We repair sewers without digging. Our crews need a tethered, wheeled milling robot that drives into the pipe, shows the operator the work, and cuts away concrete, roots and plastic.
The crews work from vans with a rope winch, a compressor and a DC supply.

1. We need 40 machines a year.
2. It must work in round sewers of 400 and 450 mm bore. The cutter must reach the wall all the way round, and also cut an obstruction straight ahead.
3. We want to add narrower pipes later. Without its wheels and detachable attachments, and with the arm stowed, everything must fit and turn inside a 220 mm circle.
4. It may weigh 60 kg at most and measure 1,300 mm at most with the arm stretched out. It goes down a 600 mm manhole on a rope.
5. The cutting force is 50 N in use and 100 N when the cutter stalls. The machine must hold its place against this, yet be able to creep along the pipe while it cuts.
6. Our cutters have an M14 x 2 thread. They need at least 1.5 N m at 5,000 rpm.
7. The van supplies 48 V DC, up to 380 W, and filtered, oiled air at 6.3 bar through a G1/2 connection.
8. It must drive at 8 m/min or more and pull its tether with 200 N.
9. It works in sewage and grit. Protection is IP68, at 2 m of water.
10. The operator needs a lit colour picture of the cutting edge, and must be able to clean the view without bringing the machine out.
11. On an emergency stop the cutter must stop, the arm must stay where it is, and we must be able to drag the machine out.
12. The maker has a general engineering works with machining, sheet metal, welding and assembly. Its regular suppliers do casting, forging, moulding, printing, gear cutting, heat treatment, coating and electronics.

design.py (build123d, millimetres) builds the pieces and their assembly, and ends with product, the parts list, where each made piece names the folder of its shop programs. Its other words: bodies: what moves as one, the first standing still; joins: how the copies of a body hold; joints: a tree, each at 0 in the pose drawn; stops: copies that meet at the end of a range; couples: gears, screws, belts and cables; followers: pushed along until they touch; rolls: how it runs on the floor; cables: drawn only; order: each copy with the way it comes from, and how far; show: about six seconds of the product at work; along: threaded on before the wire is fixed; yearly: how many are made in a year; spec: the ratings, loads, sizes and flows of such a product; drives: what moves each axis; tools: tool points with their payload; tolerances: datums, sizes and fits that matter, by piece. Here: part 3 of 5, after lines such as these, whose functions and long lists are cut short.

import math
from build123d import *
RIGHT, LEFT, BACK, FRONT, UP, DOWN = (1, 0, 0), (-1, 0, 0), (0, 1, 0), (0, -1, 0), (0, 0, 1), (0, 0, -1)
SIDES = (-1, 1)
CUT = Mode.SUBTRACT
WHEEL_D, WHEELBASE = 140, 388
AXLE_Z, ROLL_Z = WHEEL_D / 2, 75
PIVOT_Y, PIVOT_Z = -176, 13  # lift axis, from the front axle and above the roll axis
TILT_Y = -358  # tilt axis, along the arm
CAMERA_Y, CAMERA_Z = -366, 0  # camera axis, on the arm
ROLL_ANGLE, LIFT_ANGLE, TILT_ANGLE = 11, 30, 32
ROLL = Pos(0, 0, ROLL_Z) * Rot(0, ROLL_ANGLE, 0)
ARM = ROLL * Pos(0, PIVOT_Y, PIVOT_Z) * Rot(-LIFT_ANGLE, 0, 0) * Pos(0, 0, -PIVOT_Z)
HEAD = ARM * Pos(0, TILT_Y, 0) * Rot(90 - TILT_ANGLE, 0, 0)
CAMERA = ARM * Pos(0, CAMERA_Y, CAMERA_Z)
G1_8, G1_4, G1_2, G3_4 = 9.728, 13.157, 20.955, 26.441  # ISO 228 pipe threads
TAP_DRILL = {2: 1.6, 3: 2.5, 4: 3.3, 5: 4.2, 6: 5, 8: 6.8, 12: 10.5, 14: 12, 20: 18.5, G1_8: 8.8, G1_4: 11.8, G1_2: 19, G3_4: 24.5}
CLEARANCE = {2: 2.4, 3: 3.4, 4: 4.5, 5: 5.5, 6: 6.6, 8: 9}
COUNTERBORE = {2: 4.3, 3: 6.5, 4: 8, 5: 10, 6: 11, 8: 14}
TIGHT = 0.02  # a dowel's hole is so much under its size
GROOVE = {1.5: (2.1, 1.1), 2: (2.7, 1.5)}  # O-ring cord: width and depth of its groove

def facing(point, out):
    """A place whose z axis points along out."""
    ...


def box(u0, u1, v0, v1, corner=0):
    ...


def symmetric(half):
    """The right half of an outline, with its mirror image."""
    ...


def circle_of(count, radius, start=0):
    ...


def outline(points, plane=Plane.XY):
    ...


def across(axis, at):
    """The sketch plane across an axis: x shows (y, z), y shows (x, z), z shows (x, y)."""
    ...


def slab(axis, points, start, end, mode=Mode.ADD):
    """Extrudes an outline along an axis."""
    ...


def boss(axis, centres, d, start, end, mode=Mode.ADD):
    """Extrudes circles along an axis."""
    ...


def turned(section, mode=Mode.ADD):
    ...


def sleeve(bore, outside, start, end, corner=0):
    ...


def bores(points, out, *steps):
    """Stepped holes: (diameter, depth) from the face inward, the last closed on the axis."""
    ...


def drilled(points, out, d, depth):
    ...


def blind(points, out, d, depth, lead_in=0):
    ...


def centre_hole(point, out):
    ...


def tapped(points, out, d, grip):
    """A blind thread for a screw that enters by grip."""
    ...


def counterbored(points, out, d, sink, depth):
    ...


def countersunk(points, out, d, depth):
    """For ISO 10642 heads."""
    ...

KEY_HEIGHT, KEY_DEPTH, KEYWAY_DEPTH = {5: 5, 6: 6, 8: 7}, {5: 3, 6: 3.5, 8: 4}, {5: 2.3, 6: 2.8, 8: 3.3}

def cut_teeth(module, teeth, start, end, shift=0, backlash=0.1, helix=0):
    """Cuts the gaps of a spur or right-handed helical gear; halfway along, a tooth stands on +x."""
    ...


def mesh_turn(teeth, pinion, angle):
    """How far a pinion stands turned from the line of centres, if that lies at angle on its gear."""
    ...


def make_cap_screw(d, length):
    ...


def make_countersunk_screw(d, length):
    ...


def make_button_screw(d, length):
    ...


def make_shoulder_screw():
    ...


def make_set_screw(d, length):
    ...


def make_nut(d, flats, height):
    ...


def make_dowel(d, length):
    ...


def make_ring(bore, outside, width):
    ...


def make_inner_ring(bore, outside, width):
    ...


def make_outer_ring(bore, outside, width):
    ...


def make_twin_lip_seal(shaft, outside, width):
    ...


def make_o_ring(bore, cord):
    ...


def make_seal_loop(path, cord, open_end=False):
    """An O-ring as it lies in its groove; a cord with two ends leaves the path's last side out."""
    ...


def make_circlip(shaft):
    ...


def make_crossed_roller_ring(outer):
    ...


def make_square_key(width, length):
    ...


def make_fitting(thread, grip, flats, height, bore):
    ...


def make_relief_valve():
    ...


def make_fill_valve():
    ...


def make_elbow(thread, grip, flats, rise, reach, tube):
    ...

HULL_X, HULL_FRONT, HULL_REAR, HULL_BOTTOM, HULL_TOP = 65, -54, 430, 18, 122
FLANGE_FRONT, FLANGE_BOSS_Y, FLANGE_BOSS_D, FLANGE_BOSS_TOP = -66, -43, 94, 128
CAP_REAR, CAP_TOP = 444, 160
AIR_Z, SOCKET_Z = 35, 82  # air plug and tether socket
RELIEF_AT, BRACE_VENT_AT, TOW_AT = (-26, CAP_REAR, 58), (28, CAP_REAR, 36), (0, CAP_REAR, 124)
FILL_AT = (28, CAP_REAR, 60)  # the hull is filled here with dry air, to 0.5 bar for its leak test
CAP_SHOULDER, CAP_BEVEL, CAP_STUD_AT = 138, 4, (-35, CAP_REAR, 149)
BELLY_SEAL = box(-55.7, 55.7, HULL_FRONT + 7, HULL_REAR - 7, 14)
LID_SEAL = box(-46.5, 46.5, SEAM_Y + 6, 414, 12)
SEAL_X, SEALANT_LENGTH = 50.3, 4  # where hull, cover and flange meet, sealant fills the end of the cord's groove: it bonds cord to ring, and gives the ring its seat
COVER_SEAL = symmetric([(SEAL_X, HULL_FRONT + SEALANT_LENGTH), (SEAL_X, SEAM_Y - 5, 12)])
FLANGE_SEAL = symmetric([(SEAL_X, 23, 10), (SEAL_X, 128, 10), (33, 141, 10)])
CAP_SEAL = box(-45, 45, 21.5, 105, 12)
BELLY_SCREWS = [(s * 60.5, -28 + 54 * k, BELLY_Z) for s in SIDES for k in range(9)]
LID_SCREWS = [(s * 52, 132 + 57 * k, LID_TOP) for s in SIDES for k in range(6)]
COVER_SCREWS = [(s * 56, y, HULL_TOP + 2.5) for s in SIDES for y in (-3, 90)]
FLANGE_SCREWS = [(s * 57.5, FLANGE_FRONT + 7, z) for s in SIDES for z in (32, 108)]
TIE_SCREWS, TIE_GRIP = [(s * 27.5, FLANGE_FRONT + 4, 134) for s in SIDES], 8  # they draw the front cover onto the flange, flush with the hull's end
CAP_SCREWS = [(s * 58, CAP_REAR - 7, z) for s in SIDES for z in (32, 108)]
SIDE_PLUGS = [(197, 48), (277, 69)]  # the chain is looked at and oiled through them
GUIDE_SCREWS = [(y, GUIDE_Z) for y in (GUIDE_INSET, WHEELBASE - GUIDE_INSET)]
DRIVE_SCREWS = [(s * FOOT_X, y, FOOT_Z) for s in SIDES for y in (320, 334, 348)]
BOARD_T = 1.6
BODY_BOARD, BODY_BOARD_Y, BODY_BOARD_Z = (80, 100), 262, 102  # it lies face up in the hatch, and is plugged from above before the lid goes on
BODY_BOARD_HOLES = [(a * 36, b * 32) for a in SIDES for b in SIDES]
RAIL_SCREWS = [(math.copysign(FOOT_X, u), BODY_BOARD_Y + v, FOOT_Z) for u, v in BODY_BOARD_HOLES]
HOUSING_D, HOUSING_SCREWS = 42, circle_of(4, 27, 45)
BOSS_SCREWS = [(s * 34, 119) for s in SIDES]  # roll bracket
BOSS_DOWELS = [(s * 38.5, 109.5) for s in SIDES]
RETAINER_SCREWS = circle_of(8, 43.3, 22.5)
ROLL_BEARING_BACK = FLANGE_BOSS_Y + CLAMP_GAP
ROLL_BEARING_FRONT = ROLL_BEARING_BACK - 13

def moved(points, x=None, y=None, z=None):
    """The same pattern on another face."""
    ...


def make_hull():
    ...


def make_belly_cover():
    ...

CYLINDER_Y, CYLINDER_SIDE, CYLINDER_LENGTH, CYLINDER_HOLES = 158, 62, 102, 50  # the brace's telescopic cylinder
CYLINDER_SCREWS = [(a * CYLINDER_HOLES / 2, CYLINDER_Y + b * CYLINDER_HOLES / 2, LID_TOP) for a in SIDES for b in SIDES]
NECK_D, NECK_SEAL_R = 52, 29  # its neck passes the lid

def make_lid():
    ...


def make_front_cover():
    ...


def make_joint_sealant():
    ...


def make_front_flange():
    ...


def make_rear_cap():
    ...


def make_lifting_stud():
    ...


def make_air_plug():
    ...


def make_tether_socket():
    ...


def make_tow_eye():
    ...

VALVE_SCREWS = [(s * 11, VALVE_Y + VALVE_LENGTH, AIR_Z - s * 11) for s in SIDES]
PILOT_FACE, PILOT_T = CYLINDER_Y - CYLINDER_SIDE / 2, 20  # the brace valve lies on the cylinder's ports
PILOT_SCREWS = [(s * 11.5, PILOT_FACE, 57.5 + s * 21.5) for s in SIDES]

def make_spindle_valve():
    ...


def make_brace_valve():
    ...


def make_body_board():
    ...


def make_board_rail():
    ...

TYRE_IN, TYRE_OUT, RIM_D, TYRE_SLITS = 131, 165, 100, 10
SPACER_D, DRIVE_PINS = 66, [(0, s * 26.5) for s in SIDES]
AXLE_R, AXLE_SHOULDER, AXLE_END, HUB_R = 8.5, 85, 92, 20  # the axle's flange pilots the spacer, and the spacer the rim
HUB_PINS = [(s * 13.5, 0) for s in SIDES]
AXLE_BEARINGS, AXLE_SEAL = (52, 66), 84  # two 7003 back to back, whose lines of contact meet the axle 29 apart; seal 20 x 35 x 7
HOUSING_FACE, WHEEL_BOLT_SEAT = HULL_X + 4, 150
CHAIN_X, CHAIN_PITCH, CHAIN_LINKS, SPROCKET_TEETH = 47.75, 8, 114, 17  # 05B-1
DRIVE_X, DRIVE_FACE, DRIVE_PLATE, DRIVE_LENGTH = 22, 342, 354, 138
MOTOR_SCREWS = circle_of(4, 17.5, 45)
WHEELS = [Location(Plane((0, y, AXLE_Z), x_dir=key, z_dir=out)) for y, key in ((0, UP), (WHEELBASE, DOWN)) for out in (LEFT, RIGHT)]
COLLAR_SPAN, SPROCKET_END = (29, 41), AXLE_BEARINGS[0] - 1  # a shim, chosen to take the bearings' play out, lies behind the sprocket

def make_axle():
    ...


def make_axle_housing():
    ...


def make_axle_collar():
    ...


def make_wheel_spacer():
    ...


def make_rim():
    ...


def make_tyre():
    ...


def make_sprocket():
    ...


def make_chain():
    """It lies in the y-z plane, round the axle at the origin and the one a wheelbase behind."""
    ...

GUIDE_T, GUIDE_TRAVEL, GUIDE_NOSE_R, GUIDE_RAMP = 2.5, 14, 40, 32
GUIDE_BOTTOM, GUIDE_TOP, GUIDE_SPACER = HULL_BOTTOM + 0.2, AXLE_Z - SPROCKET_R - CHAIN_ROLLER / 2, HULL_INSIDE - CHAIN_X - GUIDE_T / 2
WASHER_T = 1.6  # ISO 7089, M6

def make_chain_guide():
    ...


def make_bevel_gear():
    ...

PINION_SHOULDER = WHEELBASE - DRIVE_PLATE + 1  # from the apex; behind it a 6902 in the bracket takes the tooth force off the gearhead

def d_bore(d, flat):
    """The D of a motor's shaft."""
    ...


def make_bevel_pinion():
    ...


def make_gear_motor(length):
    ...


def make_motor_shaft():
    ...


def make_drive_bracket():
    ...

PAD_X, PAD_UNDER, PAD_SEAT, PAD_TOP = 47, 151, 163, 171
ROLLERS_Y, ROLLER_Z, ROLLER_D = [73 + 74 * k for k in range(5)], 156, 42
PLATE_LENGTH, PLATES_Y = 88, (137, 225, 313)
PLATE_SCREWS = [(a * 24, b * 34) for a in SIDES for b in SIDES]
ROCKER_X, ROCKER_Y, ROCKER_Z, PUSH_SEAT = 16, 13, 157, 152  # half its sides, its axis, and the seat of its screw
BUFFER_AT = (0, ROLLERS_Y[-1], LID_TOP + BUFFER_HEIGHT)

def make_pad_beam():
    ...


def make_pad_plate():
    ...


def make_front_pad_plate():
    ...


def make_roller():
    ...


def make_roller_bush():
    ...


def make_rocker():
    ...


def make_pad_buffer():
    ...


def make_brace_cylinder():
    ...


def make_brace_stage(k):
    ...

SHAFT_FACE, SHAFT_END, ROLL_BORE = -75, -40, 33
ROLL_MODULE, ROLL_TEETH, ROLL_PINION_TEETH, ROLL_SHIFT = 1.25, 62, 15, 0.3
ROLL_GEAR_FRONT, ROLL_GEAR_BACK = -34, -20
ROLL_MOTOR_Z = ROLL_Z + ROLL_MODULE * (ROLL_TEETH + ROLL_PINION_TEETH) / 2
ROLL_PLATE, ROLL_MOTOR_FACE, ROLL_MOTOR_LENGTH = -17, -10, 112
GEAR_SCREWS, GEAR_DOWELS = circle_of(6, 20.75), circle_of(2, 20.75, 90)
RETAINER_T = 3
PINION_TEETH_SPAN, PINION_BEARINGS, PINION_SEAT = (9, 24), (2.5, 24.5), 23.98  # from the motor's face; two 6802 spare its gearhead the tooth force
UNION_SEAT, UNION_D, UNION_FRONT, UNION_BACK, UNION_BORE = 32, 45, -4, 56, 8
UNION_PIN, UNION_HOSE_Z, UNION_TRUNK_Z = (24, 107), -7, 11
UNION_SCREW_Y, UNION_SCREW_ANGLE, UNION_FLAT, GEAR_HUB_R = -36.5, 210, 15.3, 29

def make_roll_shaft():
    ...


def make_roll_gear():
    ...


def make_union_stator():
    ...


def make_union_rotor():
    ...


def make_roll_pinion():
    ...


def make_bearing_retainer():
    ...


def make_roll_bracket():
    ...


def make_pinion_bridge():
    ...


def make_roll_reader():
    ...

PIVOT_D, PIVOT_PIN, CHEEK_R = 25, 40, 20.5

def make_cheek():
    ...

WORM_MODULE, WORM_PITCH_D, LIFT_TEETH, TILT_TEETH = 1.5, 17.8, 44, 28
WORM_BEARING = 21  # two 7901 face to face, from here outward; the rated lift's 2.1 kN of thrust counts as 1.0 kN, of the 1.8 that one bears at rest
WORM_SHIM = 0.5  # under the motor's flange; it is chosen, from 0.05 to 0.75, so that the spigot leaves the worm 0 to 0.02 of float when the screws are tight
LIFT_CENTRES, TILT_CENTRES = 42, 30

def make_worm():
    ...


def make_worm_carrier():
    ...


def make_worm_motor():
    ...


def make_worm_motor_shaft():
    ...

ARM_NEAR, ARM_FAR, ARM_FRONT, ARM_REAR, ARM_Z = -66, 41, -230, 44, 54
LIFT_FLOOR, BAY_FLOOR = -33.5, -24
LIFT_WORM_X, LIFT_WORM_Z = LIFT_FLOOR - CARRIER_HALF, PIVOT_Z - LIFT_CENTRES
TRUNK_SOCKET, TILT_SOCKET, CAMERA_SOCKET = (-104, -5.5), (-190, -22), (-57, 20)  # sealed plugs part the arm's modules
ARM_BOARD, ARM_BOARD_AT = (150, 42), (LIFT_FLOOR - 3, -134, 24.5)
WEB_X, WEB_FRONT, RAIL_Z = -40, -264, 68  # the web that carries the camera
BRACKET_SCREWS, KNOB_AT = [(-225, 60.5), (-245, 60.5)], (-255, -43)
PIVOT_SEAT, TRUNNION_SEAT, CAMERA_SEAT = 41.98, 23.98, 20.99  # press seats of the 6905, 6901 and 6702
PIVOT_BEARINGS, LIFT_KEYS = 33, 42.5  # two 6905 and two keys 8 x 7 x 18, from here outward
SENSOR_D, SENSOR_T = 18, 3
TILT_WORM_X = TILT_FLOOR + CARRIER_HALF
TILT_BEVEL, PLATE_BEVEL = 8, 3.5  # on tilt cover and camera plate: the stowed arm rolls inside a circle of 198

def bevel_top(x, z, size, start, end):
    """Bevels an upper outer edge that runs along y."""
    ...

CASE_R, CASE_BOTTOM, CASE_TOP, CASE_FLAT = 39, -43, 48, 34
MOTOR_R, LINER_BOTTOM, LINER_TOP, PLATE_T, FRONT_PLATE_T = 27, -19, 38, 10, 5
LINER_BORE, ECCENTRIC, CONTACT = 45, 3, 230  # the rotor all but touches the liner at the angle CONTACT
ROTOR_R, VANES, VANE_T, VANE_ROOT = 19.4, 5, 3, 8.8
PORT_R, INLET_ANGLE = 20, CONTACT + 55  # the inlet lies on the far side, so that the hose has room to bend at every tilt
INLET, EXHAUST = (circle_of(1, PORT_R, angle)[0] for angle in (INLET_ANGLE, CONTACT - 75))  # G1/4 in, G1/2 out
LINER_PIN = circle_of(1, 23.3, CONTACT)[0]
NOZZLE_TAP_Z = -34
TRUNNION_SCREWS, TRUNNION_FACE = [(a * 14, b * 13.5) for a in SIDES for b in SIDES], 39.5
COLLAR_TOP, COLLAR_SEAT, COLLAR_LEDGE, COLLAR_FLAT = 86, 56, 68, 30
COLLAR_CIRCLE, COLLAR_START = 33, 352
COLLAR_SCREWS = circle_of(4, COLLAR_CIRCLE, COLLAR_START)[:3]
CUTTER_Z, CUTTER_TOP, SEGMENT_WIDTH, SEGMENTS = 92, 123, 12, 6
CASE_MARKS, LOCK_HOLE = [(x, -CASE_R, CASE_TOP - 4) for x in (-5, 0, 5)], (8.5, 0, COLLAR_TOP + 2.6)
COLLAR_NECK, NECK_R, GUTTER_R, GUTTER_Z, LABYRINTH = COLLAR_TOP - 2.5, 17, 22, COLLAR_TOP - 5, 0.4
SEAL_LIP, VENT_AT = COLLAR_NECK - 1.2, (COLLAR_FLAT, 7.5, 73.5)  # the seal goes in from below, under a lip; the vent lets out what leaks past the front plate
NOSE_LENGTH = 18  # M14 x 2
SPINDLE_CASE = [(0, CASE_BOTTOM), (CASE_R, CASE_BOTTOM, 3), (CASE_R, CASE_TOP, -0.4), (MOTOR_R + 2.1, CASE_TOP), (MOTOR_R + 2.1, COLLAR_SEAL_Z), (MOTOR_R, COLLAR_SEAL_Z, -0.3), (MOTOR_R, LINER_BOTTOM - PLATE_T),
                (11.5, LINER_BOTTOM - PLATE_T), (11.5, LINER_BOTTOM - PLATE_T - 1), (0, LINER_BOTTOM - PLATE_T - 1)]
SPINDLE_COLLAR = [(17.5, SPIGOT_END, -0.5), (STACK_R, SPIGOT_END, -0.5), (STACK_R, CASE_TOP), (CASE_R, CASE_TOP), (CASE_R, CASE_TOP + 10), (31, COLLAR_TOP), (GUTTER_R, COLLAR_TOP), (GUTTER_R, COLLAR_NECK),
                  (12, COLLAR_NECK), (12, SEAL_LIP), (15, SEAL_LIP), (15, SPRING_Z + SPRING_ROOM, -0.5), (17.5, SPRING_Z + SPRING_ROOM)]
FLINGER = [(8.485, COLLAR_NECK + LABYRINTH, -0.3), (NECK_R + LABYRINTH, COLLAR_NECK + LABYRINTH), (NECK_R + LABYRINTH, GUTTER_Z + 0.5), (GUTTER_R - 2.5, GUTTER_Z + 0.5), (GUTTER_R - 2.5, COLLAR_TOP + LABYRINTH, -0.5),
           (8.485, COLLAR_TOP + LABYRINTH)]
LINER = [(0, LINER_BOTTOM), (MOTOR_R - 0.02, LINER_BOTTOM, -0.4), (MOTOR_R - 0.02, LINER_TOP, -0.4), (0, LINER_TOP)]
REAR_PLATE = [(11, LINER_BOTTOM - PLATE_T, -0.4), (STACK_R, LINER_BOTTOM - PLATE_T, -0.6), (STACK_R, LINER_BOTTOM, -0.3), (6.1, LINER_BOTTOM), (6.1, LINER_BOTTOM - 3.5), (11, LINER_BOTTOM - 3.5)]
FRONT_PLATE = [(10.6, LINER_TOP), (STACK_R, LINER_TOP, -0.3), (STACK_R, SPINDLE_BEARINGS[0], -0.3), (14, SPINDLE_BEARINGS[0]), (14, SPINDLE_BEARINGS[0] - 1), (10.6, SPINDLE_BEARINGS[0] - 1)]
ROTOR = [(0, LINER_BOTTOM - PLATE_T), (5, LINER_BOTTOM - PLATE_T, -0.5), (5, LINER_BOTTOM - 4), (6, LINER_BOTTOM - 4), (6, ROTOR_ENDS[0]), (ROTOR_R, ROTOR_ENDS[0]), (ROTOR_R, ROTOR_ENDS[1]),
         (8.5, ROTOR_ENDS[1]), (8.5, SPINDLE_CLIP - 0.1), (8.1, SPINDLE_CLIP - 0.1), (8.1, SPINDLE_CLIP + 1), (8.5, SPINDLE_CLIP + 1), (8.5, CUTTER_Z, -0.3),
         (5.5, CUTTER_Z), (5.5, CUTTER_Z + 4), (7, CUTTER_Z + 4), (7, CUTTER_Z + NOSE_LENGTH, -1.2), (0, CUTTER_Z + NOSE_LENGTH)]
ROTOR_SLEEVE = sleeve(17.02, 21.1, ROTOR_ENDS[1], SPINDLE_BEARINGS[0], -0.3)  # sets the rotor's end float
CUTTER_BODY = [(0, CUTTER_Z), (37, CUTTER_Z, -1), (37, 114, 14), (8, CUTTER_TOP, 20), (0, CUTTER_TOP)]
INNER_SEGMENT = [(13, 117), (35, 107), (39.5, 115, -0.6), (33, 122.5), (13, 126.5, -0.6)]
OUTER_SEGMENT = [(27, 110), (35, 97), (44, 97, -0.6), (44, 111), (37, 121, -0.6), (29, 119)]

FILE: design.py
def make_spindle_case():
    floor = LINER_BOTTOM - PLATE_T
    with BuildPart() as case:
        turned(SPINDLE_CASE)
        slab("y", box(CASE_FLAT, CASE_R + 1, -27, 27), -CASE_R, CASE_R, CUT)  # seat of the trunnion
        bores([(CASE_FLAT, 0, 0)], RIGHT, (14, 0), (14, 3))
        tapped([(CASE_FLAT, y, z) for y, z in TRUNNION_SCREWS], RIGHT, 5, 6.5)
        tapped([(x, y, CASE_TOP) for x, y in COLLAR_SCREWS], UP, 5, 8)
        for port, thread in ((INLET, G1_4), (EXHAUST, G1_2)):
            blind([(*port, CASE_BOTTOM)], DOWN, TAP_DRILL[thread], floor - CASE_BOTTOM)
            drilled([(*port, CASE_BOTTOM)], DOWN, thread, 10)
        bores([(0, CASE_R, NOZZLE_TAP_Z)], BACK, (12, 0), (12, 1), (6, 1), (6, 7), (TAP_DRILL[6], 7), (TAP_DRILL[6], CASE_R - round(INLET[1]) - 1))  # M6, air for the camera's nozzle
        blind([(*LINER_PIN, floor)], UP, 3.1, 6.5)
        blind(CASE_MARKS, FRONT, 2, 4)
    return case.part


def make_spindle_collar():
    with BuildPart() as collar:
        turned(SPINDLE_COLLAR)
        for side in SIDES:
            slab("z", box(side * COLLAR_FLAT, side * 45, -45, 45), COLLAR_LEDGE, COLLAR_TOP, CUT)
        with BuildSketch(Plane.XY.offset(COLLAR_SEAT)):  # notches for the screws' heads
            with PolarLocations(COLLAR_CIRCLE + 5, len(COLLAR_SCREWS), COLLAR_START, 270):
                SlotCenterToCenter(10, COUNTERBORE[5])
        extrude(amount=COLLAR_TOP - COLLAR_SEAT, mode=CUT)
        boss("z", COLLAR_SCREWS, CLEARANCE[5], CASE_TOP, COLLAR_SEAT, CUT)
        bores([VENT_AT], RIGHT, (6, 0), (6, 7), (TAP_DRILL[6], 7), (TAP_DRILL[6], 9), (2.5, 9), (2.5, 22))  # M6
        with BuildSketch(Plane.XY.offset(GUTTER_Z)):  # gutter and drains
            Circle(GUTTER_R)
            with PolarLocations(GUTTER_R + 4, 2, COLLAR_START, 180):
                Rectangle(12, GUTTER_R - NECK_R)
            Circle(NECK_R, mode=CUT)
        extrude(amount=COLLAR_TOP - GUTTER_Z, mode=CUT)
    return collar.part


def make_flinger():
    with BuildPart() as flinger:
        turned(FLINGER)
    return flinger.part


LINER_CENTRE = circle_of(1, -ECCENTRIC, CONTACT)[0]


def make_liner():
    with BuildPart() as liner:
        turned(LINER)
        boss("z", [LINER_CENTRE], LINER_BORE, LINER_BOTTOM, LINER_TOP, CUT)
        blind([(*LINER_PIN, LINER_BOTTOM)], DOWN, 3.1, 8.5)
    return liner.part


def make_rear_plate():
    with BuildPart() as plate:
        turned(REAR_PLATE)
        with BuildSketch(Plane.XY.offset(LINER_BOTTOM - PLATE_T)):  # inlet and exhaust kidneys
            for start, span in ((CONTACT + 37, 38), (CONTACT - 157, 112)):
                with BuildLine(mode=Mode.PRIVATE) as middle:
                    CenterArc((0, 0), PORT_R, start, span)
                SlotArc(middle.edge(), 7)
        extrude(amount=PLATE_T, mode=CUT)
        with BuildSketch(Plane.XY.offset(LINER_BOTTOM)):  # it leads inlet air under the vanes, so that they stand out at the start
            with BuildLine(mode=Mode.PRIVATE) as middle:
                CenterArc((0, 0), VANE_ROOT + 1, CONTACT + 10, 120)
            SlotArc(middle.edge(), 3.2)
            with PolarLocations((VANE_ROOT + 1 + PORT_R) / 2, 1, INLET_ANGLE):
                Rectangle(PORT_R - VANE_ROOT - 1, 3.2)
        extrude(amount=-1.5, mode=CUT)
        boss("z", [LINER_PIN], 3 - TIGHT, LINER_BOTTOM - PLATE_T, LINER_BOTTOM, CUT)
    return plate.part


def make_front_plate():
    with BuildPart() as plate:
        turned(FRONT_PLATE)
    return plate.part


def make_rotor():
    with BuildPart() as rotor:
        turned(ROTOR)
        centre_hole((0, 0, ROTOR[-1][1]), UP)
        with BuildSketch(Plane.XY.offset(LINER_BOTTOM)):
            with PolarLocations(VANE_ROOT + 6, VANES):
                Rectangle(12, VANE_T + 0.1)
        extrude(amount=LINER_TOP - LINER_BOTTOM, mode=CUT)
        drilled([LOCK_HOLE], RIGHT, 4, 17)  # a pin holds it while the cutter is changed
    return rotor.part


def make_rotor_sleeve():
    with BuildPart() as spacer:
        turned(ROTOR_SLEEVE)
    return spacer.part


def make_vane():
    with BuildPart() as vane:  # air gets under it by the bevels of its root
        slab("y", [(VANE_ROOT, LINER_BOTTOM + 0.1, -2.5), (ROTOR_R - 0.1, LINER_BOTTOM + 0.1), (ROTOR_R - 0.1, LINER_TOP - 0.1), (VANE_ROOT, LINER_TOP - 0.1, -2.5)], -VANE_T / 2, VANE_T / 2)
    return vane.part


def make_cutter_body():
    with BuildPart() as body:
        turned(CUTTER_BODY)
        tapped([(0, 0, CUTTER_Z)], DOWN, 14, NOSE_LENGTH)
    return body.part


def make_segment(side):
    with BuildPart() as segment:
        slab("y", side, -SEGMENT_WIDTH / 2, SEGMENT_WIDTH / 2)
        turned(CUTTER_BODY, CUT)
    return segment.part


# ---------------------------------------------------------------- camera; y and z from its axis, x as on the arm
BRACKET_X = WEB_X - 8
CAMERA_IN, CAMERA_OUT, CAMERA_PLATE_X, DRUM_X, DRUM_R = -51, -82, -86, -74, 33
CAMERA_FRONT, CAMERA_REAR, CAMERA_BOTTOM, CAMERA_TOP = -34, 20, -20, 52
CAMERA_SIDE = [(CAMERA_FRONT, CAMERA_BOTTOM, 16), (CAMERA_REAR + 4, CAMERA_BOTTOM, 12), (CAMERA_REAR + 4, 17, 8), (CAMERA_REAR - 3, 22, 6), (CAMERA_REAR - 3, CAMERA_TOP, 3), (CAMERA_FRONT, CAMERA_TOP, 2)]
CAMERA_SCREWS = [(a * 14, b * 15) for a in SIDES for b in SIDES]
MODULE_SCREWS = [(y, z) for y in (-3, -18) for z in (31, 45)]
WINDOW_AT, WINDOW_D, LAMP_AT, WIPER_AT, WIPER_PARK = (-68, 39), 21, (-72, 23.5), (-58.5, 23), 4
WINDOW_T, LAMP_T, LAMP_LEAD_X, PLATE_MARK = 3, 1.6, -77, (19, 0)  # both windows lie flush, so that the wiper climbs no edge
FRONT_MARK = (-56, CAMERA_FRONT, -12)
CUTTER_VIEW = 28  # turned so much less than the head, with the wiper at its far stop, the camera has the whole cutter within 60 degrees of its axis
CAMERA_SWING, CAMERA_STOP_R = 120, 14.5  # a pin in the bracket runs in an arc in the housing; the encoder counts from its end
WIPER_SWING, WIPER_TAIL, WIPER_STOP_R = 70, 1.2, 6.5  # the arm's tail, of this half width, swings between two pins
WIPER_STOPS = [(WIPER_AT[0] + x, CAMERA_FRONT, WIPER_AT[1] + z) for s in SIDES for x, z in circle_of(1, WIPER_STOP_R, s * (WIPER_SWING / 2 + math.degrees(math.asin((WIPER_TAIL + 1) / WIPER_STOP_R))) - 90)]
CAMERA_MODULE, SUN_TEETH, PLANET_TEETH = 0.5, 48, 16
CAMERA_CENTRES = CAMERA_MODULE * (SUN_TEETH + PLANET_TEETH) / 2
CAMERA_BEARINGS, SUN_FACE, CAMERA_MOTOR_FACE = (54.5, 58.5), 63, 67  # two 6702; all from the arm's centre line
GUARD_SCREWS, GUARD_HOLES = [(-349, 43), (-376, 41)], [(-354, 58), (-366, 60), (-378, 58)]
NOZZLE_AT, NOZZLE_FEED_Z, JET_AT = (WEB_X - 4, -312, 66), 54, (0, -4.5, 13)
WASH_WAY, WASH_ANGLE = (-1, -1, -math.sqrt(2)), 75  # a second jet blows the window clean when the camera is turned up so far
WASH_AT = tuple(Vector(0, 0, JET_AT[2]) + Vector(WASH_WAY).normalized() * 6)
STUB_HOLE = (-7.6, 0, 5 - WEB_X)  # the cable's way in
STUB_GAP = 0.4  # between the stub's flange and the turning housing

CAMERA_STUB = [(0, -WEB_X), (7.53, -WEB_X, -0.5), (7.53, -BRACKET_X), (11, -BRACKET_X), (11, -CAMERA_IN - STUB_GAP, -0.3), (7.5, -CAMERA_IN - STUB_GAP), (7.5, SUN_FACE + 3, -0.3), (0, SUN_FACE + 3)]
SUN_GEAR = [(7.47, SUN_FACE - 0.5), (8.4, SUN_FACE - 0.5), (8.4, SUN_FACE), (CAMERA_MODULE * (SUN_TEETH / 2 + 1), SUN_FACE), (CAMERA_MODULE * (SUN_TEETH / 2 + 1), SUN_FACE + 3), (7.47, SUN_FACE + 3)]
CAMERA_PINION, CAMERA_PINION_D = sleeve(2, CAMERA_MODULE * (PLANET_TEETH + 2), SUN_FACE - 0.2, SUN_FACE + 3.4), (3.06, 1.03)
KNOB = [(0, -17), (3, -17, -0.6), (3, -2), (2.3, -2), (2.3, 0), (5, 0), (5, 7, -0.5), (3.5, 7), (3.5, 11), (10, 11, -0.8), (10, 16, 1.5), (0, 16)]
NOZZLE = [(0, -7), (2.5, -7, -0.5), (2.5, -1.6), (1.9, -1.6), (1.9, 0), (3.5, 0), (3.5, 9), (4.5, 10), (4.5, 17, 2), (0, 17)]


def make_camera_bracket():
    with BuildPart() as bracket:
        slab("x", [(-216, ARM_Z + 0.5, 3), (-216, NOZZLE_AT[2], 3), (-322, NOZZLE_AT[2], 6), (-386, 47, 8), (-390, -21, 22), (-276, -28, 10), (-270, -53, 5), (ARM_FRONT - 0.5, -53, 3),
                   (ARM_FRONT - 0.5, ARM_Z + 0.5, 4.5)], BRACKET_X, WEB_X)
        bores([(BRACKET_X, CAMERA_Y, CAMERA_Z)], LEFT, (16, 0), (15, 0.5), (15, 8))
        slab("x", box(CAMERA_Y, -268, CAMERA_Z - 2.5, CAMERA_Z + 2.5, 2.5), BRACKET_X, BRACKET_X + 5.5, CUT)  # the cable's channel
        drilled([(BRACKET_X, y, z) for y, z in BRACKET_SCREWS], LEFT, CLEARANCE[5], 8)
        drilled([(BRACKET_X, *KNOB_AT)], LEFT, CLEARANCE[6], 8)
        drilled([(BRACKET_X, y, z) for y, z in GUARD_SCREWS], LEFT, 3, 8)  # M3
        drilled([(BRACKET_X, CAMERA_Y, CAMERA_Z - CAMERA_STOP_R)], LEFT, 3 - TIGHT, 8)
        bores([NOZZLE_AT], UP, (5, 0), (5, 8.3), (TAP_DRILL[5], 8.3), (TAP_DRILL[5], 14), (0, 14.8))
        tapped([(WEB_X, NOZZLE_AT[1], NOZZLE_FEED_Z)], RIGHT, 5, 3.5)
    return bracket.part


GUARD = [(-340, 36, 3), (-340, 60, 6), (-367, 66, 20), (-390, 64, 5), (-414, 18, 3), (-404, 13, 3), (-388, 34, 6)]


def make_guard():
    with BuildPart() as guard:
        slab("x", GUARD, BRACKET_X - 2, BRACKET_X)
        boss("x", GUARD_HOLES, 4, BRACKET_X - 2, BRACKET_X, CUT)
        countersunk([(BRACKET_X - 2, y, z) for y, z in GUARD_SCREWS], LEFT, 3, 2)
    return guard.part


def make_camera_stub():
    with BuildPart() as stub:
        turned(CAMERA_STUB)
        drilled([(0, 0, SUN_FACE + 3)], UP, 10, SUN_FACE + 1 + WEB_X)  # blind, so that no water reaches the slip ring; the cable is potted in its sleeve
        drilled([STUB_HOLE], LEFT, 4.5, 5)
    return stub.part


def make_sun_gear():
    with BuildPart() as gear:
        turned(SUN_GEAR)
        cut_teeth(CAMERA_MODULE, SUN_TEETH, SUN_FACE, SUN_FACE + 3, 0, 0.06)
    return gear.part


def make_camera_pinion():
    with BuildPart() as pinion:
        turned(CAMERA_PINION)
        cut_teeth(CAMERA_MODULE, PLANET_TEETH, SUN_FACE - 0.2, SUN_FACE + 3.4, 0, 0.06)
        extrude(d_bore(*CAMERA_PINION_D), amount=CAMERA_MOTOR_FACE, mode=CUT)
    return pinion.part


CAMERA_POCKET = [(CAMERA_FRONT + 10, 18.5, 3.2), (13, 18.5, 3.2), (13, CAMERA_TOP - 3, 3.2), (CAMERA_FRONT + 5, CAMERA_TOP - 3, 3.2), (CAMERA_FRONT + 5, 28, 3.2),
                 (CAMERA_FRONT + 10, 28, 1.5)]  # module and wiper motor; the thick wall behind the lamp takes its heat and keeps its light out


def make_camera_housing():
    with BuildPart() as housing:
        slab("x", CAMERA_SIDE, CAMERA_OUT, CAMERA_IN)
        with BuildSketch(across("x", DRUM_X)) as drum:
            add(outline(CAMERA_SIDE))
            Circle(DRUM_R)
            fillet([v for v in drum.vertices() if 0 < v.X and DRUM_R - 6 < v.Y < DRUM_R], 3.2)
        extrude(amount=CAMERA_IN - DRUM_X)
        slab("x", CAMERA_POCKET, CAMERA_OUT, CAMERA_IN - 3, CUT)
        slab("x", box(-6, 6, 0, 22), CAMERA_OUT, -CAMERA_MOTOR_FACE, CUT)  # way for their leads
        bores([(CAMERA_OUT, 0, 0)], LEFT, (27, 0), (27, 20), (CAMERA_SEAT, 20), (CAMERA_SEAT, 27.5), (19, 27.5), (19, 28), (17.4, 28), (17.4, 30), (15.2, 30), (15.2, 31))  # sun gear, two 6702, O-ring 15 x 1.5
        bores([(CAMERA_OUT, -CAMERA_CENTRES, 0)], LEFT, (22.1, 0), (22.1, -CAMERA_MOTOR_FACE - CAMERA_OUT), (11, -CAMERA_MOTOR_FACE - CAMERA_OUT), (11, 20))  # motor and pinion
        bores([(WINDOW_AT[0], CAMERA_FRONT, WINDOW_AT[1])], FRONT, (WINDOW_D + 0.1, 0), (WINDOW_D + 0.1, WINDOW_T), (18, WINDOW_T), (18, 7))
        slab("y", box(LAMP_AT[0] - 7.55, LAMP_AT[0] + 7.55, LAMP_AT[1] - 2.55, LAMP_AT[1] + 2.55, 2.55), CAMERA_FRONT, CAMERA_FRONT + WINDOW_T + LAMP_T, CUT)
        drilled([(LAMP_LEAD_X, CAMERA_FRONT, LAMP_AT[1])], FRONT, 2.5, 12)
        drilled([(WIPER_AT[0], CAMERA_FRONT, WIPER_AT[1])], FRONT, 8, 14)  # shaft seal 3 x 8 x 2, and the motor behind it
        blind([*WIPER_STOPS, FRONT_MARK], FRONT, 2, 4.4)
        with BuildSketch(across("x", CAMERA_IN)) as arc:
            span = CAMERA_SWING - math.degrees(0.1 / CAMERA_STOP_R)
            with BuildLine(mode=Mode.PRIVATE) as middle:
                CenterArc((0, 0), CAMERA_STOP_R, -90 - span, 2 * span)
            SlotArc(middle.edge(), 3.2)
        extrude(arc.sketch, amount=-3, mode=CUT)
        tapped([(CAMERA_OUT, y, z) for y, z in CAMERA_SCREWS], LEFT, 3, 6)
    return housing.part

def make_camera_plate():
    with BuildPart() as plate:
        slab("x", CAMERA_SIDE, CAMERA_PLATE_X, CAMERA_OUT)
        bevel_top(CAMERA_PLATE_X, CAMERA_TOP, PLATE_BEVEL, CAMERA_FRONT, CAMERA_REAR)
        blind([(CAMERA_PLATE_X, *PLATE_MARK)], LEFT, 2, 2)
        countersunk([(CAMERA_PLATE_X, y, z) for y, z in CAMERA_SCREWS], LEFT, 3, 4)
        counterbored([(CAMERA_PLATE_X, y, z) for y, z in MODULE_SCREWS], LEFT, 2, 2.5, 4)
    return plate.part


def make_camera_module():
    x, z = WINDOW_AT
    with BuildPart() as module:
        slab("x", box(-21, 0, 28.5, 48, 1), CAMERA_OUT, x + 10)
        boss("y", [(x, z)], 17, CAMERA_FRONT + 5.5, -21)
        bores([(x, CAMERA_FRONT + 5.5, z)], FRONT, (5, 0), (3, 1))
        drilled([(CAMERA_OUT, y, z) for y, z in MODULE_SCREWS], LEFT, 2, 6)
    return module.part


def make_lamp():
    with BuildPart() as lamp:  # three LEDs on an aluminium strip
        slab("z", box(-7.5, 7.5, -2.5, 2.5, 2.5), 0, 1)
        for x in (-4.5, 0, 4.5):
            slab("z", box(x - 1.5, x + 1.5, -1.5, 1.5), 1, LAMP_T)
    return lamp.part


def make_lamp_window():
    with BuildPart() as window:
        slab("z", box(-7.5, 7.5, -2.5, 2.5, 2.5), 0, WINDOW_T)
    return window.part


def make_small_motor(d, length):
    with BuildPart() as motor:  # its face lies on z = 0
        turned([(0, -length), (d / 2, -length, -0.3), (d / 2, 0, -0.3), (1.55, 0), (1.55, -3), (0, -3)])
    return motor.part


def make_small_shaft(length, flat_from):
    with BuildPart() as shaft:
        turned([(0, -2.9), (1.5, -2.9), (1.5, length, -0.2), (0, length)])
        slab("z", box(1, 2, -2, 2), flat_from, length, CUT)
    return shaft.part


def make_slip_ring_stator():
    with BuildPart() as stator:
        turned([(0, 47.4), (4.97, 47.4), (4.97, 65), (2.6, 65), (2.6, 55), (0, 55)])
    return stator.part


def make_slip_ring_rotor():
    with BuildPart() as rotor:
        boss("z", [(0, 0)], 5, 55.1, 68)
    return rotor.part


WIPER_LENGTH, WIPER_T, WIPER_BORE, WIPER_GAP = 29, 2.5, CAMERA_PINION_D, 3.5  # the arm lies so far before the camera's front


def make_wiper_arm():
    with BuildPart() as arm:
        slab("z", [(-4, -4, 4), (4, -4, 4), (4, 5, 4), (1.6, 10, 4), (1.6, WIPER_LENGTH, 1.6), (-1.6, WIPER_LENGTH, 1.6), (-1.6, 10, 4), (-4, 5, 4)], WIPER_GAP, WIPER_GAP + WIPER_T)
        with BuildSketch(across("z", WIPER_GAP)) as tail:
            with PolarLocations(4, 1, WIPER_PARK - 90 - WIPER_SWING / 2):
                Rectangle(8, 2 * WIPER_TAIL)
        extrude(tail.sketch, amount=WIPER_T)
        extrude(d_bore(*WIPER_BORE), amount=WIPER_GAP + WIPER_T, mode=CUT)  # it slides by hand to the end of the shaft's flat
    return arm.part


def make_wiper_blade():
    with BuildPart() as blade:
        slab("y", symmetric([(0.15, -0.2), (0.25, 2), (1.2, 2.5), (1.2, WIPER_GAP)]), 8, WIPER_LENGTH - 0.5)  # the window bends its thin lip by 0.2
    return blade.part


def make_knob():
    with BuildPart() as knob:
        turned(KNOB)
    return knob.part


def make_nozzle():
    with BuildPart() as nozzle:
        turned(NOZZLE)
        blind([(0, 0, -7)], DOWN, 2, 21)
        blind([(0, 0, NOZZLE[-1][1])], UP, 2, 1)
        drilled([JET_AT], FRONT, 1.5, 4.5)
        with Locations(Plane(WASH_AT, z_dir=WASH_WAY)):
            Cylinder(0.5, 6, align=(Align.CENTER, Align.CENTER, Align.MAX), mode=CUT)
    return nozzle.part


# ---------------------------------------------------------------- where things stand
def places(points, out, frame=Pos()):
    return [frame * facing(p, out) for p in points]


def lift_by(z):
    return Pos(0, 0, z)


FLIP = Rot(180, 0, 0)
ROLL_AXIS = ROLL * facing((0, 0, 0), BACK)  # z is the body's y
FLANGE_AXIS = facing((0, 0, ROLL_Z), BACK)
ROLL_MOTOR = facing((0, ROLL_MOTOR_FACE, ROLL_MOTOR_Z), FRONT)
ROLL_MOTOR_SHAFT = ROLL_MOTOR * Rot(0, 0, 90 - mesh_turn(ROLL_TEETH, ROLL_PINION_TEETH, 90 - ROLL_ANGLE))
DRIVE_MOTORS = places([(s * DRIVE_X, DRIVE_FACE, AXLE_Z) for s in SIDES], BACK)
BEVEL_PINIONS = [facing((s * DRIVE_X, WHEELBASE, AXLE_Z), FRONT) * Rot(0, 0, 90 - 90 * s) for s in SIDES]
ROLLERS = [facing((s * PAD_X, y, ROLLER_Z), out) for s, out in zip(SIDES, (LEFT, RIGHT)) for y in ROLLERS_Y]
BODY_BOARD_PLACE = Pos(0, BODY_BOARD_Y, BODY_BOARD_Z)
GUIDE_BOLTS = [facing((0, y, z), out) for out in (LEFT, RIGHT) for y, z in GUIDE_SCREWS]  # z is the distance from the middle of the body
HOSE_RUN = (-38, 26)  # x and z at which the hose passes the cylinder, inside the chain's guide
UNION_ELBOW = FLANGE_AXIS * lift_by(UNION_BACK) * Rot(0, 0, math.degrees(math.atan2(HOSE_RUN[0], HOSE_RUN[1] - ROLL_Z)))
PIVOT = ROLL * Location(Plane((0, PIVOT_Y, PIVOT_Z), x_dir=DOWN, z_dir=LEFT))
PIVOT_SEATS = [PIVOT * lift_by(PIVOT_BEARINGS), PIVOT * FLIP * lift_by(PIVOT_BEARINGS)]
TILT_AXIS = HEAD * facing((0, 0, 0), RIGHT)
WORM_UNITS = [ARM * Location(Plane((LIFT_WORM_X, 0, LIFT_WORM_Z), x_dir=UP, z_dir=BACK)), ARM * Location(Plane((TILT_WORM_X, TILT_Y, TILT_CENTRES), x_dir=DOWN, z_dir=FRONT))]
WORMS = [WORM_UNITS[0] * Rot(0, 0, -LIFT_TEETH * LIFT_ANGLE), WORM_UNITS[1] * Rot(0, 0, TILT_TEETH * TILT_ANGLE)]
WORM_SEATS = [unit * lift_by(z) for unit in WORM_UNITS for z in (WORM_BEARING, -WORM_BEARING - 6)]
ARM_BOARD_PLACE = ARM * facing(ARM_BOARD_AT, LEFT)
PLUG_RISE, PLUG_REACH, CAMERA_PLUG_LENGTH = 11, 22, 32
ARM_PLUGS = [ARM * facing((x, *at), out) * Rot(0, 0, turn) for x, at, out, turn in ((BAY_FLOOR, TRUNK_SOCKET, RIGHT, 90), (BAY_FLOOR, TILT_SOCKET, RIGHT, -90), (ARM_FAR, TILT_SOCKET, LEFT, 90))]
TRUNK_D = 5.5  # the one cable that all three arm plugs clamp and seal on
ELBOW_RISE, ELBOW_REACH, TAP_HEIGHT, CHECK_HEIGHT = 15, 24, 14, 24  # air fittings
CAMERA_AXIS = CAMERA * facing((0, 0, 0), LEFT)
PLANET_AXIS = CAMERA_AXIS * Pos(CAMERA_CENTRES, 0, 0)
PLANET = PLANET_AXIS * Rot(0, 0, mesh_turn(SUN_TEETH, PLANET_TEETH, 0))
WIPER = CAMERA * facing((WIPER_AT[0], CAMERA_FRONT, WIPER_AT[1]), FRONT) * Rot(0, 0, -WIPER_PARK)
LAMP_Y, WIPER_SEAL_T, WIPER_MOTOR_LENGTH = CAMERA_FRONT + WINDOW_T + LAMP_T, 2, 20


def sunk(cord):
    """Half the depth of an O-ring's groove."""
    return GROOVE[cord][1] / 2


if __name__ == "__main__":
    cap, csk, button = make_cap_screw, make_countersunk_screw, make_button_screw
    axle, axle_housing, spacer, rim, tyre, sprocket, chain = make_axle(), make_axle_housing(), make_wheel_spacer(), make_rim(), make_tyre(), make_sprocket(), make_chain()
    bevel, bevel_pinion, axle_collar, motor_shaft, stud, roller, roller_bush = make_bevel_gear(), make_bevel_pinion(), make_axle_collar(), make_motor_shaft(), make_lifting_stud(), make_roller(), make_roller_bush()
    pad_plate, cheek, worm, carrier, vane = make_pad_plate(), make_cheek(), make_worm(), make_worm_carrier(), make_vane()
    drive_motor, worm_motor, worm_motor_shaft, roller_screw = make_gear_motor(DRIVE_LENGTH), make_worm_motor(), make_worm_motor_shaft(), make_shoulder_screw()
    inner_segment, outer_segment, arm_plug = make_segment(INNER_SEGMENT), make_segment(OUTER_SEGMENT), make_elbow(12, 8, 15, PLUG_RISE, PLUG_REACH, TRUNK_D)
    m2x6, m3x8, m3x10, m3x20, m4x10, m4x12, m4x16, m5x16 = cap(2, 6), cap(3, 8), cap(3, 10), cap(3, 20), cap(4, 10), cap(4, 12), cap(4, 16), cap(5, 16)
    m5x30, m5x50, m6x16, m6x20, m6x25, m6x45, m8x12, m8x16, m4x25, m8x70 = cap(5, 30), cap(5, 50), cap(6, 16), cap(6, 20), cap(6, 25), cap(6, 45), cap(8, 12), cap(8, 16), cap(4, 25), cap(8, 70)
    csk3x10, csk4x10, csk4x12, csk4x16, csk4x20, csk5x12, csk6x16 = csk(3, 10), csk(4, 10), csk(4, 12), csk(4, 16), csk(4, 20), csk(5, 12), csk(6, 16)
    csk4x8, pin3x10, button4x12, button5x10, pin2x10, pin8x35 = csk(4, 8), make_dowel(3, 10), button(4, 12), button(5, 10), make_dowel(2, 10), make_dowel(8, 35)
    pin3x24, pin4x20, pin6x14, pin6x16, pin6x20, pin6x40 = make_dowel(3, 24), make_dowel(4, 20), make_dowel(6, 14), make_dowel(6, 16), make_dowel(6, 20), make_dowel(6, PIVOT_PIN)
    inner_7003, outer_7003, inner_6905, outer_6905 = make_inner_ring(17, 35, 10), make_outer_ring(17, 35, 10), make_inner_ring(25, 42, 9), make_outer_ring(25, 42, 9)
    inner_6901, outer_6901, inner_6702, outer_6702 = make_inner_ring(12, 24, 6), make_outer_ring(12, 24, 6), make_inner_ring(15, 21, 4), make_outer_ring(15, 21, 4)
    inner_6802, outer_6802, inner_6902, outer_6902 = make_inner_ring(15, 24, 5), make_outer_ring(15, 24, 5), make_inner_ring(15, 28, 7), make_outer_ring(15, 28, 7)
    axle_seal, ring_42, ring_25, thrust_ring = make_twin_lip_seal(20, 35, 7), make_o_ring(42, 1.5), make_o_ring(25, 2), make_ring(22, 27.9, 2)
    axle_key, shim_17, clip_17, clip_25 = make_square_key(5, SPROCKET_END - COLLAR_SPAN[0]), make_ring(17.1, 22, 1), make_circlip(17), make_circlip(25)
    short_spacer, magnet, sensor = make_ring(3.2, 6, 3), make_ring(0, 6, 2.5), make_ring(0, SENSOR_D, SENSOR_T)
    lift_key, tilt_key = make_square_key(8, 18), make_square_key(6, 16)
    guide, guide_spacer, washer_6, nut_6, csk6x10, csk6x30 = make_chain_guide(), make_ring(6.4, 12, GUIDE_SPACER), make_ring(6.4, 12, WASHER_T), make_nut(6, 10, 5.2), csk(6, 10), csk(6, 30)
    rail, sealant, worm_shim, air_elbow = make_board_rail(), make_joint_sealant(), make_ring(24.1, 31, WORM_SHIM), make_elbow(G1_4, 7, 19, ELBOW_RISE, ELBOW_REACH, 12)
    assembly = Compound(children=[
        Pos() * make_hull(),  # Hull-1
        Pos() * make_belly_cover(),  # Belly cover-1
        Pos() * make_lid(),  # Lid-1
        Pos() * make_front_cover(),  # Front cover-1
        Pos() * make_front_flange(),  # Front flange-1
        Pos() * make_rear_cap(),  # Rear cap-1
        facing(CAP_STUD_AT, BACK) * stud,  # Lifting stud-1
        *[facing((s * HULL_X, y, z), out) * csk6x10 for s, out in zip(SIDES, (LEFT, RIGHT)) for y, z in SIDE_PLUGS],  # Side plug
        lift_by(HULL_BOTTOM + sunk(2)) * make_seal_loop(BELLY_SEAL, 2),  # Belly seal-1
        lift_by(HULL_TOP - sunk(2)) * make_seal_loop(LID_SEAL, 2),  # Lid seal-1
        lift_by(HULL_TOP - sunk(2)) * make_seal_loop(COVER_SEAL, 2, True),  # Cover seal-1
        *[Pos(s * SEAL_X, HULL_FRONT, HULL_TOP) * sealant for s in SIDES],  # Joint sealant
        facing((0, HULL_FRONT - sunk(2), 0), FRONT) * make_seal_loop(FLANGE_SEAL, 2),  # Flange seal-1
        facing((0, HULL_REAR + sunk(2), 0), FRONT) * make_seal_loop(CAP_SEAL, 2),  # Cap seal-1
        *[p * button4x12 for p in places(BELLY_SCREWS, DOWN)],  # Belly screw
        *[p * csk4x16 for p in places(LID_SCREWS, UP)],  # Lid screw
        *[p * m4x10 for p in places(COVER_SCREWS, UP)],  # Front cover screw
        *[p * m8x16 for p in places(FLANGE_SCREWS, FRONT)],  # Flange screw
        *[p * m4x16 for p in places(TIE_SCREWS, FRONT)],  # Cover tie screw
        *[p * m6x16 for p in places(CAP_SCREWS, BACK)],  # Rear cap screw
        facing((0, CAP_REAR, AIR_Z), BACK) * make_air_plug(),  # Air plug-1
        facing((0, CAP_REAR, SOCKET_Z), BACK) * make_tether_socket(),  # Tether socket-1
        facing(RELIEF_AT, BACK) * make_relief_valve(),  # Relief valve-1
        facing(FILL_AT, BACK) * make_fill_valve(),  # Fill valve-1
        facing(BRACE_VENT_AT, BACK) * make_fitting(G1_8, 6, 13, TAP_HEIGHT, 4),  # Brace exhaust valve-1
        facing(*moved([BRACE_VENT_AT], y=HULL_REAR), FRONT) * make_fitting(G1_8, 6, 13, TAP_HEIGHT, 4),  # Brace exhaust fitting-1
        facing(TOW_AT, BACK) * make_tow_eye(),  # Tow eye-1
        Pos() * make_spindle_valve(),  # Spindle valve-1
        Pos() * make_brace_valve(),  # Brace valve-1
        *[p * csk4x20 for p in places(moved(VALVE_SCREWS, y=DRIVE_PLATE), BACK)],  # Valve screw
        *[p * m4x25 for p in places(moved(PILOT_SCREWS, y=PILOT_FACE - PILOT_T), FRONT)],  # Brace valve screw
        BODY_BOARD_PLACE * make_body_board(),  # Body board-1
        *[Pos(0, BODY_BOARD_Y, 0) * Rot(0, 0, turn) * rail for turn in (180, 0)],  # Board rail
        *[p * csk4x16 for p in places(RAIL_SCREWS, DOWN)],  # Board rail screw
        *[BODY_BOARD_PLACE * Pos(u, v, BOARD_T) * m3x8 for u, v in BODY_BOARD_HOLES],  # Body board screw
        *[w * axle_housing for w in WHEELS],  # Axle housing
        *[w * lift_by(HULL_X - sunk(1.5)) * ring_42 for w in WHEELS],  # Axle housing seal
        *[w * Pos(x, y, HOUSING_FACE) * csk4x10 for w in WHEELS for x, y in HOUSING_SCREWS],  # Axle housing screw
        *[w * lift_by(z) * outer_7003 for w in WHEELS for z in AXLE_BEARINGS],  # Axle bearing outer ring
        *[w * lift_by(z) * inner_7003 for w in WHEELS for z in AXLE_BEARINGS],  # Axle bearing inner ring
        *[w * lift_by(AXLE_SEAL) * FLIP * axle_seal for w in WHEELS],  # Axle seal
        *[w * axle for w in WHEELS],  # Axle
        *[w * Pos(AXLE_R - KEY_DEPTH[5], 0, COLLAR_SPAN[0]) * axle_key for w in WHEELS],  # Axle key
        *[w * lift_by(SPROCKET_END) * shim_17 for w in WHEELS],  # Axle shim
        *[w * sprocket for w in WHEELS],  # Sprocket
        *[w * axle_collar for w in WHEELS[:2]],  # Axle collar
        *[w * lift_by(DRIVE_X) * bevel for w in WHEELS[2:]],  # Bevel gear
        *[w * lift_by(28) * clip_17 for w in WHEELS],  # Axle circlip
        *[w * spacer for w in WHEELS],  # Wheel spacer
        *[w * Pos(x, y, AXLE_END - 6.5) * pin6x16 for w in WHEELS for x, y in HUB_PINS],  # Hub pin
        *[w * Pos(x, y, TYRE_IN - 11.5) * pin6x20 for w in WHEELS for x, y in DRIVE_PINS],  # Drive pin
        *[w * rim for w in WHEELS],  # Rim
        *[w * tyre for w in WHEELS],  # Tyre
        *[w * lift_by(WHEEL_BOLT_SEAT) * m8x70 for w in WHEELS],  # Wheel bolt
        *[Pos(s * CHAIN_X, 0, AXLE_Z) * chain for s in SIDES],  # Chain
        *[Pos(s * CHAIN_X, 0, 0) * guide for s in SIDES],  # Chain guide
        *[p * lift_by(HULL_X) * csk6x30 for p in GUIDE_BOLTS],  # Guide screw
        *[p * lift_by(CHAIN_X + GUIDE_T / 2) * guide_spacer for p in GUIDE_BOLTS],  # Guide spacer
        *[p * lift_by(CHAIN_X - GUIDE_T / 2) * FLIP * washer_6 for p in GUIDE_BOLTS],  # Guide washer
        *[p * lift_by(CHAIN_X - GUIDE_T / 2 - WASHER_T) * FLIP * nut_6 for p in GUIDE_BOLTS],  # Guide nut
        Pos() * make_drive_bracket(),  # Drive bracket-1
        *[p * csk4x16 for p in places(DRIVE_SCREWS, DOWN)],  # Drive bracket screw
        *[m * drive_motor for m in DRIVE_MOTORS],  # Drive motor
        *[m * Rot(0, 0, 90 + 90 * s) * motor_shaft for s, m in zip(SIDES, DRIVE_MOTORS)],  # Drive motor shaft
        *[m * Pos(x, y, DRIVE_PLATE - DRIVE_FACE) * csk4x20 for m in DRIVE_MOTORS for x, y in MOTOR_SCREWS],  # Drive motor screw
        *[p * bevel_pinion for p in BEVEL_PINIONS],  # Bevel pinion
        *[p * lift_by(PINION_SHOULDER) * outer_6902 for p in BEVEL_PINIONS],  # Bevel bearing outer ring
        *[p * lift_by(PINION_SHOULDER) * inner_6902 for p in BEVEL_PINIONS],  # Bevel bearing inner ring
        *[p * lift_by(PINION_SHOULDER + 7) * thrust_ring for p in BEVEL_PINIONS],  # Bevel thrust ring
        Pos() * make_brace_cylinder(),  # Brace cylinder-1
        Pos() * make_brace_stage(0),  # Brace outer tube-1
        Pos() * make_brace_stage(1),  # Brace inner tube-1
        Pos() * make_brace_stage(2),  # Brace piston-1
        Pos(0, CYLINDER_Y, HULL_TOP + sunk(2)) * make_o_ring(2 * NECK_SEAL_R - 2, 2),  # Cylinder seal-1
        *[p * csk6x16 for p in places(CYLINDER_SCREWS, UP)],  # Cylinder screw
        Pos(0, CYLINDER_Y, 0) * make_rocker(),  # Rocker-1
        *[facing((s * 8.5, CYLINDER_Y, ROCKER_Z), out) * pin8x35 for s, out in zip(SIDES, (LEFT, RIGHT))],  # Rocker pin
        Pos(0, CYLINDER_Y, PUSH_SEAT) * cap(8, 20),  # Push screw-1
        facing(BUFFER_AT, DOWN) * make_pad_buffer(),  # Pad buffer-1
        Pos() * make_pad_beam(),  # Pad beam-1
        Pos(0, PLATES_Y[0], 0) * make_front_pad_plate(),  # Front pad plate-1
        *[Pos(0, y, 0) * pad_plate for y in PLATES_Y[1:]],  # Pad plate
        *[facing((u, y + v, PAD_UNDER + 4), DOWN) * m4x12 for y in PLATES_Y for u, v in PLATE_SCREWS],  # Pad plate screw
        *[p * roller for p in ROLLERS],  # Roller
        *[p * roller_bush for p in ROLLERS],  # Roller bush
        *[p * roller_screw for p in ROLLERS],  # Roller screw
        FLANGE_AXIS * lift_by(FLANGE_FRONT) * make_twin_lip_seal(60, 80, 8),  # Roll seal-1
        FLANGE_AXIS * lift_by(ROLL_BEARING_FRONT) * make_crossed_roller_ring(True),  # Roll bearing outer ring-1
        ROLL_AXIS * lift_by(ROLL_BEARING_FRONT) * make_crossed_roller_ring(False),  # Roll bearing inner ring-1
        FLANGE_AXIS * lift_by(ROLL_BEARING_BACK) * make_bearing_retainer(),  # Bearing retainer-1
        *[FLANGE_AXIS * Pos(x, y, ROLL_BEARING_BACK + RETAINER_T) * m3x10 for x, y in RETAINER_SCREWS],  # Retainer screw
        ROLL_AXIS * make_roll_shaft(),  # Roll shaft-1
        ROLL_AXIS * make_roll_gear(),  # Roll gear-1
        *[ROLL_AXIS * Pos(x, y, ROLL_GEAR_BACK) * m5x30 for x, y in GEAR_SCREWS],  # Roll gear screw
        *[ROLL_AXIS * Pos(x, y, SHAFT_END - 7.5) * pin4x20 for x, y in GEAR_DOWELS],  # Roll gear dowel
        ROLL_AXIS * lift_by(ROLL_GEAR_BACK) * make_ring(56, 71, 2),  # Roll code ring-1
        FLANGE_AXIS * make_union_stator(),  # Union stator-1
        ROLL_AXIS * make_union_rotor(),  # Union rotor-1
        ROLL_AXIS * Rot(0, 0, UNION_SCREW_ANGLE) * facing((UNION_FLAT + 12, 0, UNION_SCREW_Y), RIGHT) * make_set_screw(4, 12),  # Union screw-1
        facing((UNION_PIN[0], ROLL_PLATE, UNION_PIN[1]), BACK) * pin4x20,  # Union pin-1
        UNION_ELBOW * air_elbow,  # Union elbow-1
        Pos() * make_pinion_bridge(),  # Pinion bridge-1
        *[ROLL_MOTOR * lift_by(z) * outer_6802 for z in PINION_BEARINGS],  # Pinion bearing outer ring
        *[ROLL_MOTOR * lift_by(z) * inner_6802 for z in PINION_BEARINGS],  # Pinion bearing inner ring
        Pos() * make_roll_bracket(),  # Roll bracket-1
        *[facing((x, ROLL_MOTOR_FACE, z), BACK) * m6x45 for x, z in BOSS_SCREWS],  # Roll bracket screw
        *[facing((x, FLANGE_BOSS_Y - 5.5, z), BACK) * pin4x20 for x, z in BOSS_DOWELS],  # Roll bracket dowel
        ROLL_MOTOR * make_gear_motor(ROLL_MOTOR_LENGTH),  # Roll motor-1
        ROLL_MOTOR_SHAFT * motor_shaft,  # Roll motor shaft-1
        ROLL_MOTOR_SHAFT * make_roll_pinion(),  # Roll pinion-1
        *[ROLL_MOTOR * Pos(x, y, ROLL_MOTOR_FACE - ROLL_PLATE) * csk4x16 for x, y in MOTOR_SCREWS],  # Roll motor screw
        Pos() * make_roll_reader(),  # Roll reader-1
